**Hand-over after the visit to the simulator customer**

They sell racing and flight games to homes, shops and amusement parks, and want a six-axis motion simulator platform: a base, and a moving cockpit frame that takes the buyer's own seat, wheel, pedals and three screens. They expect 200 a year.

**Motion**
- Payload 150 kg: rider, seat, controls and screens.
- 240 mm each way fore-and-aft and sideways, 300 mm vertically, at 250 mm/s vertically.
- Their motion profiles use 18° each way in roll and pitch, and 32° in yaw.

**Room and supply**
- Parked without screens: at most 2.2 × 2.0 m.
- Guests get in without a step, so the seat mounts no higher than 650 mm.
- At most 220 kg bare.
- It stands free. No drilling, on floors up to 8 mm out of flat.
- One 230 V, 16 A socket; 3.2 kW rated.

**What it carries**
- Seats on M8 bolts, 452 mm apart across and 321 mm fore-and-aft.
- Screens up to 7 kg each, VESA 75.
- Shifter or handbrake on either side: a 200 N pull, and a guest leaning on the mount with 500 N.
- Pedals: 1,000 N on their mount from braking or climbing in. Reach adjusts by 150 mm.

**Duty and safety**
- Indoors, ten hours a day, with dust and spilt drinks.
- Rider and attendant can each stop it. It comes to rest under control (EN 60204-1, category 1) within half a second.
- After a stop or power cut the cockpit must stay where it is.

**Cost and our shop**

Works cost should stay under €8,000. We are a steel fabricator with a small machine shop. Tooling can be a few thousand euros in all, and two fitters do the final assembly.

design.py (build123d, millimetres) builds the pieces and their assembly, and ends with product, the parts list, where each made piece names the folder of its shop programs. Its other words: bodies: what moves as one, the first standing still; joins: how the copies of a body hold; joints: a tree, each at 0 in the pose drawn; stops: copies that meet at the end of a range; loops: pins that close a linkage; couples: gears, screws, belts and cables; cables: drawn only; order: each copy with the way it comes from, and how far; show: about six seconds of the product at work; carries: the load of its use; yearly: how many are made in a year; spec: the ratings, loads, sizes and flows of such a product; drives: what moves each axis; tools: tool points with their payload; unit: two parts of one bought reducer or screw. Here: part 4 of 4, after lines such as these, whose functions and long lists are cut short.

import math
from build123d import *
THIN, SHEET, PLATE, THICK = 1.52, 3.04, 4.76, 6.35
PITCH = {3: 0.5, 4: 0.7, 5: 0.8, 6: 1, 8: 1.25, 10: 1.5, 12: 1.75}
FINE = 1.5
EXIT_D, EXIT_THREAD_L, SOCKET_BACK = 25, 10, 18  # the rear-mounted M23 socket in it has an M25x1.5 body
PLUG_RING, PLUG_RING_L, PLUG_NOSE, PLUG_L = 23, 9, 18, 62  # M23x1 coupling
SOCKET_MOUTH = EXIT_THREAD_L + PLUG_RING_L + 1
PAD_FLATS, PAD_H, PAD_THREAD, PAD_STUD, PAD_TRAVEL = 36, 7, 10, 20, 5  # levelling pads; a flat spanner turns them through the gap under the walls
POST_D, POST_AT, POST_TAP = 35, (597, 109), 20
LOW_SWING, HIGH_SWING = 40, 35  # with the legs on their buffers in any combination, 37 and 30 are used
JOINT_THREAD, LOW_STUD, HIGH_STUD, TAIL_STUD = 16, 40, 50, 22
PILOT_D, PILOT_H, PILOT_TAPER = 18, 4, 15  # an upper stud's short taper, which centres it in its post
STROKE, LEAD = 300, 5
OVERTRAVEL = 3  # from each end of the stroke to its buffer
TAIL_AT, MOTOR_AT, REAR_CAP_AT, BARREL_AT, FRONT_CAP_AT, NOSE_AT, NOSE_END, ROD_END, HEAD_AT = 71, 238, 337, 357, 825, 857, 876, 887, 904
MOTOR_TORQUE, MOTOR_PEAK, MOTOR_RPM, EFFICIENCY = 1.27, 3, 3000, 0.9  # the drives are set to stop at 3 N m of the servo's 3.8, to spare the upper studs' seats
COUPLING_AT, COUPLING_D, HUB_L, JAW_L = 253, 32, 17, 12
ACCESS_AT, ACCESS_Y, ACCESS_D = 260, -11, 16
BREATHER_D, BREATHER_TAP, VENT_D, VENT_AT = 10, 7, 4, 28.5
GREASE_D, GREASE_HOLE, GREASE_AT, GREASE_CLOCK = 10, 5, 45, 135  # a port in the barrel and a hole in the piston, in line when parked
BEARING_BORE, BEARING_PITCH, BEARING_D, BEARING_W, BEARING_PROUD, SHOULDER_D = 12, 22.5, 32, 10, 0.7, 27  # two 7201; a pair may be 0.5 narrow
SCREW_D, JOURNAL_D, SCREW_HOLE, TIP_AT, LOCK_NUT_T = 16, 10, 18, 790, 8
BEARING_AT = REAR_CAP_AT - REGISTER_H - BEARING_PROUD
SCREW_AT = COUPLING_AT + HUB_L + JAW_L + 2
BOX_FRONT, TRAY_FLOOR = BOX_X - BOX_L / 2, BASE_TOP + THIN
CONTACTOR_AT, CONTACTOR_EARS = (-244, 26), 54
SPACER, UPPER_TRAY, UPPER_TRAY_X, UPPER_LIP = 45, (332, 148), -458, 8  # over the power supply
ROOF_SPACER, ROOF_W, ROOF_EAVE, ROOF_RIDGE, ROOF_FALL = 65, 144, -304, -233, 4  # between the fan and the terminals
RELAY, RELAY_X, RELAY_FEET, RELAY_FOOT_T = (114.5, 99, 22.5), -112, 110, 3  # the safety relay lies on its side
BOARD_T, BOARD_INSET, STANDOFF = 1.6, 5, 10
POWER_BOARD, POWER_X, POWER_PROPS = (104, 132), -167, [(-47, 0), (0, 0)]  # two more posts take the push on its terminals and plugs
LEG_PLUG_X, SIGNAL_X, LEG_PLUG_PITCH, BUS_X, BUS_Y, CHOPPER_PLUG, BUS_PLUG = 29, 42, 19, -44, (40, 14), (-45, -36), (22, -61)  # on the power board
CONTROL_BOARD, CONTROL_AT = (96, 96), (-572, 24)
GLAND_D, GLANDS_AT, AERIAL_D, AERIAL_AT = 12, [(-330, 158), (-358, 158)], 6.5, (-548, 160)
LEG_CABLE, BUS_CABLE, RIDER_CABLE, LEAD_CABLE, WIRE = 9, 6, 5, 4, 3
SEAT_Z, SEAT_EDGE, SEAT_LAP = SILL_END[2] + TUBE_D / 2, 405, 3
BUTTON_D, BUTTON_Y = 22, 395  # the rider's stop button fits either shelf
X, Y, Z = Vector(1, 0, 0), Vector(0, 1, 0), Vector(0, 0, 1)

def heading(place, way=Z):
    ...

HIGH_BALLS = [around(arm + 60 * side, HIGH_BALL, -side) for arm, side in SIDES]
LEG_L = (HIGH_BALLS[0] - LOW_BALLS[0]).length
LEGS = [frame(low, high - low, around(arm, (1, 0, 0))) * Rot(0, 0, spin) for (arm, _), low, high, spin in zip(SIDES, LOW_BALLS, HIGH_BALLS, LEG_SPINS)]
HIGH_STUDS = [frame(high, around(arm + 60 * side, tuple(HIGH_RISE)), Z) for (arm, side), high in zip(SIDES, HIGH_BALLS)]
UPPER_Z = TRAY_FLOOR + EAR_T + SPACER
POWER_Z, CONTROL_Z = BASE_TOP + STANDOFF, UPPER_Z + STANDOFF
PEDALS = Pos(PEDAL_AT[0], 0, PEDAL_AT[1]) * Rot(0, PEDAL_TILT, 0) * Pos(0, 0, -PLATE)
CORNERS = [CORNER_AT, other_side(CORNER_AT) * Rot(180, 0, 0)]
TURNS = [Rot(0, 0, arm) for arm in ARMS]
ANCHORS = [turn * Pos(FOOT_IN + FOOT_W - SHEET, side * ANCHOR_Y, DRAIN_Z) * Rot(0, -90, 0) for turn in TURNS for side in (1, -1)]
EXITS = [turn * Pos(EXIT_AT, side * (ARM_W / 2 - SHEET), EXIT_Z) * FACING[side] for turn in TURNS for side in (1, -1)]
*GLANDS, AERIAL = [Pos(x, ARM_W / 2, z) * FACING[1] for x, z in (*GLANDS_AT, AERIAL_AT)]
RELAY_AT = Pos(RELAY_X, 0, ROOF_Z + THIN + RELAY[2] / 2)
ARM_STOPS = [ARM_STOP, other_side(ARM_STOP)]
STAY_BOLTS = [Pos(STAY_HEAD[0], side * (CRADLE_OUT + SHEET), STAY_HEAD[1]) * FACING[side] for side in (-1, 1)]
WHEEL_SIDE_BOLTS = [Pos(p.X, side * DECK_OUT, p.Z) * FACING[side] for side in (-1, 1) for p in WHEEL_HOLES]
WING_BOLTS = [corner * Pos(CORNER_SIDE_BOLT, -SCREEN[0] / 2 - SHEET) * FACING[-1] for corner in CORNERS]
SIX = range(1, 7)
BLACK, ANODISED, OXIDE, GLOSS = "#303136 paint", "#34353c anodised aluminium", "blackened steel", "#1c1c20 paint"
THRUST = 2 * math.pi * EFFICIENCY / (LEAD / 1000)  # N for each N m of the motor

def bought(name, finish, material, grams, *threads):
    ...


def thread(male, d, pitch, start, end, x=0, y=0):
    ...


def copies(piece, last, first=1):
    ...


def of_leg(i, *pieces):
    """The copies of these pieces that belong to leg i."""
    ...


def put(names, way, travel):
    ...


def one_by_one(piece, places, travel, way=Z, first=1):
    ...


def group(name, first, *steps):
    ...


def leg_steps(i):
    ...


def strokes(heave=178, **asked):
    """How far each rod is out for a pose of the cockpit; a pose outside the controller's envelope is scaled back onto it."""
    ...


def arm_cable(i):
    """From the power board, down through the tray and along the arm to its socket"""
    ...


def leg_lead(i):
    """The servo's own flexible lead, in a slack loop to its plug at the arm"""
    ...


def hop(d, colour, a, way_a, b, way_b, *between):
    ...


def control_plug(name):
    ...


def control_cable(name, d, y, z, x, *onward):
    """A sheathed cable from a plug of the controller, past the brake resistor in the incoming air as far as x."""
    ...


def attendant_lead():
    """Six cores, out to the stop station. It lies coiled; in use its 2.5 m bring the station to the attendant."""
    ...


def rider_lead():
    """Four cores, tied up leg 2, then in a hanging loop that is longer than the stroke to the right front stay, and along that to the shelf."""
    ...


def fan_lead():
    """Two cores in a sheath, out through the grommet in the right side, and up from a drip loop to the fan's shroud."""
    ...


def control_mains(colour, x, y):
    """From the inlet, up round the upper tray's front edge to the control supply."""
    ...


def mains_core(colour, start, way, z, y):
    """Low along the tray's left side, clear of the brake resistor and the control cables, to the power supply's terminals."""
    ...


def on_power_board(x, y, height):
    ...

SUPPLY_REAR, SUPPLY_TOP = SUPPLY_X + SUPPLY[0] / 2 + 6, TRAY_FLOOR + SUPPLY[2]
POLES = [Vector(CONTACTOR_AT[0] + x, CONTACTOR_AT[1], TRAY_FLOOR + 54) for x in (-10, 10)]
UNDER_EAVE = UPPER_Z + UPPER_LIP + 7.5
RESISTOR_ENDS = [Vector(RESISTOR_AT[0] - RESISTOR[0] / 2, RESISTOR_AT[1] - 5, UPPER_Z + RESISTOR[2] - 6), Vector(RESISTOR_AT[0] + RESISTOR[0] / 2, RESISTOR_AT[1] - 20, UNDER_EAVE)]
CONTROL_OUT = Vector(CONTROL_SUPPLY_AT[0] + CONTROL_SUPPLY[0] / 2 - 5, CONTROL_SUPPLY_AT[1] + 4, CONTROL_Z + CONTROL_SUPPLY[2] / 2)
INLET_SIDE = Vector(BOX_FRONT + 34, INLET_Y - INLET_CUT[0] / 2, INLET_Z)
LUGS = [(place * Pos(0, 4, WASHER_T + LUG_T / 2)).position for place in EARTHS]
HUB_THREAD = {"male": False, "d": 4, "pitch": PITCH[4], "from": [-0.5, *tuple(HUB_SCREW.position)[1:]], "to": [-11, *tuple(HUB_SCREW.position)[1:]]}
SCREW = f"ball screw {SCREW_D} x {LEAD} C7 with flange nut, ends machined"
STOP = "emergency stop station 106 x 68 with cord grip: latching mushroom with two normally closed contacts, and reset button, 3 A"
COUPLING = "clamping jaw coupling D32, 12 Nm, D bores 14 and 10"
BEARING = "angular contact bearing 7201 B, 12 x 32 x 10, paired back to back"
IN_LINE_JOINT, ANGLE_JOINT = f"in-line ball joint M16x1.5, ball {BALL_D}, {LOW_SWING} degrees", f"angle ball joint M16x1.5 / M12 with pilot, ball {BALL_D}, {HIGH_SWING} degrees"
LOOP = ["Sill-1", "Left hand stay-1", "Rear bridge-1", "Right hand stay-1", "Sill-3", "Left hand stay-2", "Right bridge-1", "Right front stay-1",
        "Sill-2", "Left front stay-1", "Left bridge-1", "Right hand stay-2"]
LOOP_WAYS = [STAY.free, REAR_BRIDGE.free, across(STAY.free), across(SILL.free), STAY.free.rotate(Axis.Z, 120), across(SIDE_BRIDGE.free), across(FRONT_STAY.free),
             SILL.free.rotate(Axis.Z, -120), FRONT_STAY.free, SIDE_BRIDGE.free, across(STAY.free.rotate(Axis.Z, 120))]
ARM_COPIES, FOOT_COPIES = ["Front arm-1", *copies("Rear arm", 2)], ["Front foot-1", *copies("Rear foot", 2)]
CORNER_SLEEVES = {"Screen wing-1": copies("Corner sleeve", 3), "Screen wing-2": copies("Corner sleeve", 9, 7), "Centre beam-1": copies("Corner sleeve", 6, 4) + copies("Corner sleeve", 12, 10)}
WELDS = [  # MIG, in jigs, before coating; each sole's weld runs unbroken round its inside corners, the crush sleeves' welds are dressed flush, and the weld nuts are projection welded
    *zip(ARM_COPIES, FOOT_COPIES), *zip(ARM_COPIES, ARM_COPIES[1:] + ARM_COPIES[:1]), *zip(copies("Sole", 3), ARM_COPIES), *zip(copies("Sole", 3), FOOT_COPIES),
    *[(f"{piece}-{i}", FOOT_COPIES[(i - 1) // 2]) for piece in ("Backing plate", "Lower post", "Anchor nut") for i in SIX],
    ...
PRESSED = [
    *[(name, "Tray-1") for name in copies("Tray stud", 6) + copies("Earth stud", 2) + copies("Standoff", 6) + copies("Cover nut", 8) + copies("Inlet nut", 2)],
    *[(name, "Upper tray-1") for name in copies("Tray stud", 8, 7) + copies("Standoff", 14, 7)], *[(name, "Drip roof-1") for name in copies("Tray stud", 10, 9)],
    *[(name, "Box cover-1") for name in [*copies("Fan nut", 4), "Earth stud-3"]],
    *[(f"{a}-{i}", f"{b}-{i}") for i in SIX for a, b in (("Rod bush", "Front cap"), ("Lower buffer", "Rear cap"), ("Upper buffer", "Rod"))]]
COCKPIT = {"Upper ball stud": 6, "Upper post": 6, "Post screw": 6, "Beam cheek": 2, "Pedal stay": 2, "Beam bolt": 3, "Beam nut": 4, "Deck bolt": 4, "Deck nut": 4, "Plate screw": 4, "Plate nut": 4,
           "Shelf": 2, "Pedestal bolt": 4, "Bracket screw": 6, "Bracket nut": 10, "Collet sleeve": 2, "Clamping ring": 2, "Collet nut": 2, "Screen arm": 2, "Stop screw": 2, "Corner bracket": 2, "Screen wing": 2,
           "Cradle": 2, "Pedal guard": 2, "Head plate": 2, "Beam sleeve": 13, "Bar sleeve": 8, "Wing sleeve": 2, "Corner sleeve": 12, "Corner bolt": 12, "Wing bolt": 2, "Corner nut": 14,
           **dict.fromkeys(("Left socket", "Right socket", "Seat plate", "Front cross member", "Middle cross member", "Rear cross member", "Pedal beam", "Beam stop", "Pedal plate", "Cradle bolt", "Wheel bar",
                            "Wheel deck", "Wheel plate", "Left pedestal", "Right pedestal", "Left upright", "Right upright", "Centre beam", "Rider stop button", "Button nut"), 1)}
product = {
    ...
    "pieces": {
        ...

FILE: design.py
        "Arm socket": bought("keyed M23 hybrid panel socket, 2 x 30 A and 5 signals, rear mount M25x1.5, IP65", OXIDE, "brass", 65,
                             thread(True, EXIT_D, FINE, EXIT_THREAD_L, 0), thread(True, PLUG_RING, 1, SOCKET_MOUTH, EXIT_THREAD_L)),
        "Socket nut": bought("panel nut M25x1.5", OXIDE, "brass", 12, thread(False, EXIT_D, FINE, 0, 5)),
        "Weld nut": bought("hexagon weld nut DIN 929 M5", BLACK, "steel", 2, thread(False, 5, PITCH[5], -0.8, 4)),
        "Anchor nut": bought("hexagon weld nut DIN 929 M8", BLACK, "steel", 6, thread(False, 8, PITCH[8], -0.8, 6.5)),
        "Spacer": bought(f"hexagon spacer M4 x {SPACER}, tapped at both ends", "zinc steel", "steel", 11, thread(False, 4, PITCH[4], 0, 12), thread(False, 4, PITCH[4], SPACER, SPACER - 12)),
        "Roof spacer": bought(f"hexagon spacer M3 x {ROOF_SPACER}, male and female", "zinc steel", "steel", 13, thread(True, 3, PITCH[3], 0, -6), thread(False, 3, PITCH[3], ROOF_SPACER, ROOF_SPACER - 7)),
        "Motor hub": bought(COUPLING, "aluminium", "aluminium", 33, HUB_THREAD),
        "Coupling spider": bought(COUPLING, "red plastic", "TPU", 6),
        "Screw hub": bought(COUPLING, "aluminium", "aluminium", 37, HUB_THREAD),
        "Ball screw": bought(SCREW, "steel", "bearing steel 100Cr6", 690, thread(True, BEARING_BORE, 1, HUB_L + 13, BEARING_AT - SCREW_AT + 2)),
        "Ball nut": bought(SCREW, "steel", "bearing steel 100Cr6", 190),
        "Bearing outer ring": bought(BEARING, "steel", "bearing steel 100Cr6", 21),
        "Bearing inner ring": bought(BEARING, "steel", "bearing steel 100Cr6", 15),
        "Bearing lock nut": bought("self-locking slotted nut M12x1", OXIDE, "steel", 15, thread(False, BEARING_BORE, 1, 0, LOCK_NUT_T)),
        "Lower buffer": bought("polyurethane bump stop 28 x 18 x 20, tapered", "#d9a520 rubber", "TPU", 8),
        "Upper buffer": bought("polyurethane buffer ring 42 x 29 x 12", "#d9a520 rubber", "TPU", 10),
        "Rod bush": bought("self-lubricating wrapped bush ISO 3547, 30 x 34 x 40, PTFE on sintered bronze", "bronze", "steel", 60),
        "Rod wiper": bought("rod wiper seal ISO 6195 A, 30 x 38 x 5/7", "black rubber", "rubber NBR", 3),
        "Grease plug": bought("blanking plug M10x1", "#3a3a40 plastic", "PA6", 1, thread(True, GREASE_D, 1, 0, -6)),
        "Breather": bought("sintered breather plug M10x1", "brass", "brass", 5, thread(True, BREATHER_D, 1, 0, 2 - BREATHER_TAP)),
        "Access plug": bought("blanking plug M16x1.5", "#3a3a40 plastic", "PA6", 2, thread(True, ACCESS_D, FINE, 0, -7)),
        "Lower ball joint": bought(IN_LINE_JOINT, GLOSS, "steel", 400, thread(True, JOINT_THREAD, FINE, TAIL_AT, TAIL_AT + TAIL_STUD)),
        "Lower ball stud": bought(IN_LINE_JOINT, OXIDE, "steel", 200, thread(True, JOINT_THREAD, FINE, LOW_STUD, LOW_STUD + POST_TAP - 3)),
        "Upper ball joint": bought(ANGLE_JOINT, GLOSS, "steel", 340, thread(False, JOINT_THREAD, FINE, HEAD_AT - LEG_L, HEAD_AT - LEG_L + 28)),
        "Upper ball stud": bought(ANGLE_JOINT, OXIDE, "steel", 200, thread(False, 12, PITCH[12], HIGH_STUD + PILOT_H, HIGH_STUD - 20)),
        "Floor pad": bought("levelling foot M10 x 20 with locking patch, hexagon base 36 with a 2 mm sole of 90 Shore A, 5 kN", OXIDE, "steel", 58, thread(True, PAD_THREAD, PITCH[PAD_THREAD], PAD_H + PAD_STUD, PAD_H)),
        "Tray grommet": bought("cable grommet 40 x 34", "black rubber", "rubber EPDM", 5),
        "Fan grommet": bought("split cable grommet 10 x 4", "black rubber", "rubber EPDM", 0.5),
        "Serrated washer": bought("serrated lock washer DIN 6798 A 4.3, bites through the paint", "zinc steel", "spring steel", 0.15),
        "Tray washer": bought("serrated lock washer DIN 6798 A 5.3, bites through the paint", "zinc steel", "spring steel", 0.25),
        "Earth lug": bought("ring terminal M4 for the protective earth", "tin", "copper", 0.4),
        "Mains inlet": bought("IEC C20 mains inlet 230 V 16 A with filter, fuse and two-pole switch", "black plastic", "PA6-GF30 V0", 160),
        "Power supply": bought("enclosed power supply 230 V to 48 V 67 A 3200 W, with fans, remote on/off, soft start, mains-good signal and 12 V 0.8 A auxiliary output", "zinc steel", "steel", 2700),
        "Control supply": bought("encapsulated power supply 230 V to 24 V 1.3 A 30 W, class II, fused, with covered terminals", "black plastic", "PBT-GF30 V0", 120),
        "Safety relay": bought("two-channel safety relay 24 V 2 W, with cross-fault detection, monitored manual reset, one instant and two 0.5 s delayed contacts, screw feet", "#e0b400 plastic", "PA6 V0", 200),
        "Contactor": bought("sealed DC contactor 100 A with normally closed mirror contact, coil 24 V 3 W", "black plastic", "PA6-GF30 V0", 190),
        "Brake resistor": bought("aluminium-housed brake resistor 1.2 ohm 400 W, with thermal switch and leads", "aluminium", "aluminium", 1100),
        "Fan": bought("fan 140 x 25, 24 V 2.4 W", "#1e201f plastic", "PBT-GF30", 170),
        "Fan guard": bought("wire finger guard 140", "#4a4d48 paint", "steel", 55),
        "Aerial": bought("2.4 GHz stub aerial with bulkhead socket and U.FL lead", "black plastic", "TPU", 8, thread(True, AERIAL_D, 0.7, 0, -10)),
        "Aerial nut": bought("panel nut 1/4-36 UNS", "brass", "brass", 0.4, thread(False, AERIAL_D, 0.7, 0, 2)),
        "Stop station": bought(STOP, "#e0b400 plastic", "PC", 170),
        "Emergency stop button": bought(STOP, "red plastic", "PA6", 25),
        "Reset button": bought(STOP, "blue plastic", "PA6", 15),
        "Rider stop button": bought("panel emergency stop button 22 mm, latching, two normally closed contacts, 3 A", "red plastic", "PA6", 35, thread(True, BUTTON_D, 1, 0, -16)),
        "Button nut": bought("panel nut M22x1", "black plastic", "PA6", 2, thread(False, BUTTON_D, 1, 0, 5)),
    },
    "bodies": {
        "base": ARM_COPIES,
        **{f"barrel {i}": of_leg(i, "Lower ball joint", "Tail plate", "Tail nut", "Tie rod", "Tie screw", "Servo motor", "Servo encoder", "Motor screw", "Coupling housing", "Housing screw",
                                 "Access plug", "Rear cap", "Rear cap screw", "Bearing outer ring", "Retainer", "Retainer screw", "Lower buffer", "Barrel", "Cap O-ring", "Front cap",
                                 "Front cap screw", "Rod bush", "Rod wiper", "Breather", "Grease plug") for i in SIX},
        **{f"screw {i}": of_leg(i, "Servo shaft", "Motor hub", "Coupling spider", "Screw hub", "Hub screw", "Ball screw", "Bearing inner ring", "Bearing lock nut", "Tip guide", "Tip clip") for i in SIX},
        **{f"rod {i}": of_leg(i, "Ball nut", "Piston screw", "Piston", "Piston key", "Rod", "Upper buffer", "Rod plug", "Jam nut", "Upper ball joint") for i in SIX},
        # The screen arms slide in their collets, and the pedals are re-bolted for reach, height and tilt; each stands here at one setting, as part of the cockpit
        "cockpit": LOOP + [name for piece, count in COCKPIT.items() for name in copies(piece, count)],
    },
    # A leg's screws, tie rods, rod, rod plug and ball studs, and the post screws, go in with medium-strength thread lock; the cockpit's bolts have nylon-insert nuts.
    "joins": [
        *[[a, b, "weld"] for a, b in WELDS], *[[a, b, "press"] for a, b in PRESSED],
        *[[f"{hub}-{i}", f"{shaft}-{i}", "clamp"] for i in SIX for hub, shaft in (("Motor hub", "Servo shaft"), ("Screw hub", "Ball screw"))],
        *[[f"Clamping ring-{k}", f"Screen arm-{k}", "clamp"] for k in (1, 2)],  # a collet: the nut and the sleeve's cone close the ring, not a screw across its slit
        ["Tray grommet-1", "Tray-1", "snap"], ["Fan grommet-1", "Box cover-1", "snap"],
    ],
    # Inside the controller's envelope the pedal plate stays 100 mm from the front legs as it is set here, and 60 mm with the beam at its stop, at any height and tilt; its guards are not counted.
    # The machine stands free, so the controller keeps the cockpit's level acceleration to 0.4 g in the middle and 0.2 g at the envelope's edge; laden, its pads would lift at 0.47 and 0.27 g.
    "joints": [
        *[{"name": f"foot {i}", "type": "ball", "on": "base", "moves": f"barrel {i}", "at": tuple(leg.position), "axis": tuple(heading(leg)), "range": [-LOW_SWING, LOW_SWING]} for i, leg in zip(SIX, LEGS)],
        *[{"name": f"leg {i}", "type": "slide", "on": f"barrel {i}", "moves": f"rod {i}", "at": tuple((leg * Pos(0, 0, FRONT_CAP_AT)).position), "axis": tuple(heading(leg)), "range": [-OVERTRAVEL, STROKE + OVERTRAVEL]}
          for i, leg in zip(SIX, LEGS)],
        *[{"name": f"screw {i}", "type": "hinge", "on": f"barrel {i}", "moves": f"screw {i}", "at": tuple((leg * Pos(0, 0, BEARING_AT + BEARING_W)).position), "axis": tuple(heading(leg))}
          for i, leg in zip(SIX, LEGS)],
        {"name": "head 1", "type": "ball", "on": "rod 1", "moves": "cockpit", "at": tuple(HIGH_BALLS[0]), "axis": tuple(heading(HIGH_STUDS[0])), "range": [-HIGH_SWING, HIGH_SWING]},
    ],
    # These five heads are the same ball joint as head 1, with the same swing
    "loops": [{"between": [f"rod {i}", "cockpit"], "type": "ball", "at": tuple(HIGH_BALLS[i - 1]), "axis": tuple(heading(HIGH_STUDS[i - 1]))} for i in SIX[1:]],
    "couples": [{"follows": f"screw {i}", "drive": f"leg {i}", "ratio": -360 / LEAD, "between": of_leg(i, "Ball screw", "Ball nut"), "unit": True} for i in SIX],
    "stops": [{"joint": f"leg {i}", "at": at, "between": of_leg(i, *pair)} for i in SIX for at, pair in ((-OVERTRAVEL, ("Ball nut", "Lower buffer")), (STROKE + OVERTRAVEL, ("Upper buffer", "Front cap")))],
    # Without power, or with its torque off, each servo's brake closes and holds 2.8 kN on its leg, which should keep the cockpit where it is, but is thin under a rider and still to be tested; the encoders keep their count unpowered
    "drives": [{"joint": f"leg {i}", "by": of_leg(i, "Servo motor", "Servo shaft"), "rated": round(MOTOR_TORQUE * THRUST), "peak": round(MOTOR_PEAK * THRUST), "speed": MOTOR_RPM * LEAD / 60, "brake": True}
               for i in SIX],
    "tools": [{"on": "Seat plate-1", "at": [0, 0, SEAT_Z + SHEET], "payload_kg": 150}],
    "carries": [{"on": ["Seat plate-1"], "newtons": 1300}],
    # Rails:
    #   230 V 16 A: mains inlet (switch, fuse, filter) to the power supply. The inlet's earth has a stud of its own on the tray; a second stud earths the supply and the cover,
    #     and the tray's screws earth the base through their serrated washers. Studs and weld nuts are masked for coating.
    #   48 V 67 A: power supply, contactor, power board; there a 30 A fuse and keyed plugs for each servo, bus capacitors, and the 2.3 kW chopper with a 25 A fuse for the brake resistor.
    #     A servo takes 23 A at its 3 N m limit and full speed; the controller holds the six together to 60 A, and their braking to 2 kW.
    #   24 V 1.3 A: mains inlet, control supply, controller board; there one fused branch of 0.4 A for the safety relay, the contactor's coil, the servos' inputs and the processor,
    #     and one of 0.3 A for the fan and the lights' own 5 V converter, whose socket is fused at 0.75 A. A 0.4 A converter on the power board keeps the first branch alive for as long as the 48 V bus is.
    # Stop circuit, category 1: each of the safety relay's two channels runs through a contact of the attendant's button and of the rider's, and the first through the brake resistor's thermal switch.
    #   The relay trips on a break in either channel or a short between them, and won't reset if only one has opened. Its instant contact takes away the run signal:
    #   each servo's quick stop slows its leg at 1 m/s2, which is 0.2 g and 0.25 s for the cockpit at full speed. After 0.5 s its delayed contacts cut both torque-off channels,
    #   which closes the brakes, and with them the contactor's coil and the supply's remote on/off. None of this needs the processor.
    #   The run signal also drops when the supply reports a mains failure, and the ramp then runs on the supply's hold-up and the cockpit's own energy. A servo ramps down by itself if CAN falls silent.
    # To start, the attendant presses and releases the reset button, which is in series with the contactor's mirror contact. The contactor closes on a dead supply;
    #   only then does the controller switch the supply on, whose soft start charges the capacitors, and give the run signal.
    # Each servo has its drive, brake and encoder built in; one hybrid cable (2 x 4 mm2, a CAN pair, the run signal and two torque-off channels) reaches it.
    "cables": [
        *[run(i) for i in SIX for run in (arm_cable, leg_lead)],
        mains_core("brown", tuple(INLET_SIDE + Z * 8), -Y, 93, -33), mains_core("blue", tuple(INLET_SIDE), -Y, 89, -40), mains_core("green", tuple(LUGS[1] - Y * 8), Z - Y * 2, 85, -47),
        hop(WIRE, "green", INLET_SIDE - X * 12 - Z * 8, -Y, LUGS[0], -Y - Z),
        hop(WIRE, "green", LUGS[1], Y + Z * 3, LUGS[2], -X, ((LUGS[1].X - 10, -20, UPPER_Z), Z), ((LUGS[1].X + 6, -20, 158), X), ((LUGS[2].X + 50, -40, 172), X - Y), ((LUGS[2].X + 36, -72, 168), -X),
            ((LUGS[2].X + 16, -73, 148), -Z)),
        control_mains("brown", -6, -5), control_mains("blue", -12, 5),
        hop(6, "red", (SUPPLY_REAR, 10, SUPPLY_TOP), Z, POLES[0], -Z, ((SUPPLY_REAR + 10, 18, SUPPLY_TOP + 26), X + Y)),
        hop(6, "red", POLES[1], Z, on_power_board(BUS_X, BUS_Y[0], 14), -Z, ((POLES[1].X + 12, BUS_Y[0] - 7, POLES[1].Z + 14), X + Y / 2)),
        hop(6, "black", (SUPPLY_REAR, -8, SUPPLY_TOP), Z, on_power_board(BUS_X, BUS_Y[1], 14), -Z, ((SUPPLY_REAR + 36, -2, SUPPLY_TOP + 24), X)),
        hop(8, "white", RESISTOR_ENDS[1], X, on_power_board(*CHOPPER_PLUG, 10), -Z, ((CONTACTOR_AT[0], CHOPPER_PLUG[1], UNDER_EAVE), X), (on_power_board(*CHOPPER_PLUG, 22), -Z)),
        hop(LEAD_CABLE, "white", RESISTOR_ENDS[0], -X, control_plug("Thermal switch"), -Z, ((RESISTOR_ENDS[0].X - 14, RESISTOR_ENDS[0].Y + 3, RESISTOR_ENDS[0].Z), Y / 2 - X)),
        hop(LEAD_CABLE, "grey", CONTROL_OUT, Z, control_plug("24 V in"), -Z, ((CONTROL_OUT + control_plug("24 V in")) / 2 + Z * 22, Y * 2 - X)),
        control_cable("Supply", LEAD_CABLE, 46, UNDER_EAVE, SUPPLY_REAR - 18, ((SUPPLY_REAR, 46, SUPPLY_TOP), -Z)),
        control_cable("Servo bus", BUS_CABLE, 53, UNDER_EAVE, POWER_X - 35, (on_power_board(-10, 20, 50), -Y), (on_power_board(BUS_PLUG[0] - 20, BUS_PLUG[1] + 22, 46), X - Y * 1.5), (on_power_board(*BUS_PLUG, 8), -Z)),
        control_cable("Contactor", LEAD_CABLE, 40, UNDER_EAVE, CONTACTOR_AT[0] - 18, ((CONTACTOR_AT[0], CONTACTOR_AT[1] + 14, TRAY_FLOOR + 46), -Z)),
        control_cable("Safety relay", BUS_CABLE, 40, RELAY_AT.position.Z + 5, ROOF_EAVE, ((RELAY_X - RELAY[0] + 12, 42, RELAY_AT.position.Z), X)),
        fan_lead(), attendant_lead(), rider_lead(),
        hop(1.2, "grey", (AERIAL * Pos(0, 0, -10)).position, -Y, (CONTROL_AT[0] - 10, CONTROL_AT[1] - 40, CONTROL_Z + BOARD_T + 3), -Z, ((CONTROL_AT[0] - 15, CONTROL_AT[1], AERIAL_AT[1] + 6), -Y)),
    ],
    # Besides these steps, welded groups are coated before anything is screwed on, cables go in with the parts that they join, and a stand holds the frame until the legs are on
    "order": [
        *[group(f"sole {k}", f"Sole-{k}", put(copies("Pad plate", 2 * k, 2 * k - 1), Z, 10)) for k in (1, 2, 3)],
        group("base", ARM_COPIES[0], *[put(name, heading(turn, X), 40) for names in (ARM_COPIES[1:], FOOT_COPIES) for name, turn in zip(names, TURNS[-len(names):])],
              put(copies("Backing plate", 6) + copies("Weld nut", 4), -Z, 80), *one_by_one("Anchor nut", ANCHORS, 10), put(copies("Lower post", 6), Z, 20), *[put(f"@sole {k}", -Z, 25) for k in (1, 2, 3)],
              put(copies("Floor pad", 6), -Z, 25),
              *[{"put": [f"Arm socket-{i}"], "path": [tuple(heading(place) * -72), (0, 0, -70)]} for i, place in zip(SIX, EXITS)], *one_by_one("Socket nut", EXITS, 22)),
        put("@base", Z, 50),
        group("tray", "Tray-1", put(copies("Tray stud", 6) + copies("Earth stud", 2) + copies("Standoff", 6), -Z, 15), put(copies("Cover nut", 4), Y, 5), put(copies("Cover nut", 8, 5), -Y, 5),
              put(copies("Inlet nut", 2), X, 5), put("Tray grommet-1", Z, 10), put("Mains inlet-1", -X, 45), put(copies("Inlet screw", 2), -X, 15),
              put(["Power supply-1", "Contactor-1", "Power board-1", *copies("Serrated washer", 2)], Z, 60), put(copies("Earth lug", 2), Z, 60),
              put(copies("Spacer", 4) + copies("Stud nut", 2) + copies("Earth nut", 2) + copies("Board screw", 2) + copies("Roof spacer", 4), Z, 60)),
        put("@tray", Z, 60), put(copies("Tray washer", 4), Z, 60), put(copies("Tray screw", 4), Z, 60),
        group("upper tray", "Upper tray-1", put(copies("Tray stud", 8, 7) + copies("Standoff", 14, 7), -Z, 15), put("Brake resistor-1", Z, 15), put(copies("Stud nut", 4, 3), Z, 45)),
        put("@upper tray", Z, 20), put(copies("Spacer screw", 4), Z, 45), put(["Controller board-1", "Control supply-1"], Z, 20), put(copies("Board screw", 10, 3), Z, 35),
        group("roof", "Drip roof-1", put(copies("Tray stud", 10, 9), X, 15)), put("@roof", Z, 20), put(copies("Board screw", 14, 11), Z, 25), put("Safety relay-1", -X, 15), put(copies("Stud nut", 6, 5), -X, 15),
        group("cover", "Box cover-1", put(copies("Fan nut", 4), -Z, 5), put("Earth stud-3", -Y, 15), put("Fan-1", Z, 10), put("Fan guard-1", Z, 10), put(copies("Fan screw", 4), Z, 40),
              put([*copies("Cable gland", 2), "Aerial-1", "Fan grommet-1"], Y, 15), put([*copies("Gland nut", 2), "Aerial nut-1"], -Y, 15), *[put(name, Y, 15) for name in ("Serrated washer-3", "Earth lug-3", "Earth nut-3")]),
        put("@cover", Z, 120), put(copies("Cover screw", 4), -Y, 12), put(copies("Cover screw", 8, 5), Y, 12),
        put(["Stop station-1", "Emergency stop button-1", "Reset button-1"], Z, 50),
        group("front cross member", "Front cross member-1", put(copies("Bar sleeve", 8, 5), Z, 35)),
        group("frame", LOOP[0], *[put(name, way, 60) for name, way in zip(LOOP[1:], LOOP_WAYS)], *one_by_one("Upper post", HIGH_STUDS, 70, -Z),
              put(["Left socket-1", "Right socket-1"], -X, 40), put("Wheel bar-1", -X, 170), put(copies("Bar sleeve", 4), Z, 35),
              put(copies("Collet sleeve", 2), -X, 95), put("Seat plate-1", Z, 60),
              put("@front cross member", -Z, 60), put(["Middle cross member-1", "Rear cross member-1"], -Z, 60), put(copies("Beam cheek", 2), -Z, 60)),
        put("@frame", Z, 60), *[step for i in SIX for step in leg_steps(i)], *one_by_one("Arm plug", EXITS, 16),
        group("beam", "Pedal beam-1", put(copies("Beam sleeve", 13), -Y, 105), put("Beam stop-1", Y, 10)),
        put("@beam", -X, 330), put(copies("Beam bolt", 2), -Y, 135), put(copies("Beam nut", 2), Y, 25),
        group("pedals", "Pedal plate-1", put(copies("Cradle", 2), -heading(PEDALS), 10), put(copies("Pedal guard", 2), heading(PEDALS), 10),
              put("Pedal stay-1", -Y, 10), put("Pedal stay-2", Y, 10), *one_by_one("Bracket screw", STAY_BOLTS, 25, first=5), *one_by_one("Bracket nut", STAY_BOLTS, 18, -Z, 9)),
        put("@pedals", Z, 100), put(["Beam bolt-3", "Cradle bolt-1"], -Y, 135), put(copies("Beam nut", 4, 3), Y, 25),
        put("Wheel deck-1", Z, 20), put(copies("Deck bolt", 4), Z, 55), {"put": copies("Deck nut", 4), "path": [[0, 0, -120], [250, 0, 0]]}, put("Wheel plate-1", Z, 60),
        *one_by_one("Plate screw", WHEEL_SIDE_BOLTS, 20), *one_by_one("Plate nut", WHEEL_SIDE_BOLTS, 15, -Z),
        put(["Left pedestal-1", "Right pedestal-1"], Z, 20), put(copies("Pedestal bolt", 4), Z, 55), put(copies("Shelf", 2), Z, 20), put(copies("Bracket screw", 4), Z, 25), put(copies("Bracket nut", 8), -Z, 18),
        put("Rider stop button-1", Z, 45), put("Button nut-1", -Z, 45),
        *[step for k, hand in enumerate(("Left", "Right"), 1) for step in (
            group(f"screen arm {k}", f"Screen arm-{k}", put(f"{hand} upright-1", Z, 40), put(f"Head plate-{k}", Z, 20), put(f"Corner bracket-{k}", Z, 20), put(f"Collet nut-{k}", X, 265), put(f"Clamping ring-{k}", X, 260)),
            put(f"@screen arm {k}", -X, 255))],
        *one_by_one("Stop screw", ARM_STOPS, 20),
        group("centre beam", "Centre beam-1", put(CORNER_SLEEVES["Centre beam-1"], Z, 95)), put("@centre beam", X, 130),
        *[step for k, corner in enumerate(CORNERS, 1) for step in (
            group(f"wing {k}", f"Screen wing-{k}", put(f"Wing sleeve-{k}", heading(corner, Y), 50), put(CORNER_SLEEVES[f"Screen wing-{k}"], Z, 95)), put(f"@wing {k}", heading(corner, X), 160))],
        put(copies("Corner bolt", 12), Z, 125), put(copies("Corner nut", 12), -Z, 20),
        *one_by_one("Wing bolt", WING_BOLTS, 65), *one_by_one("Corner nut", WING_BOLTS, 15, -Z, 13),
    ],
    "show": [{"move": move, "seconds": 1} for move in (strokes(), strokes(surge=140, pitch=8), strokes(surge=-140, pitch=-8), strokes(sway=-60, roll=7, yaw=8),
                                                       strokes(sway=60, roll=-7, yaw=-8), strokes(heave=280), strokes(heave=0))],
    "spec": {"grams": 199000, "size": [2000, 1800, None], "volts": 230, "watts": 3200},
}
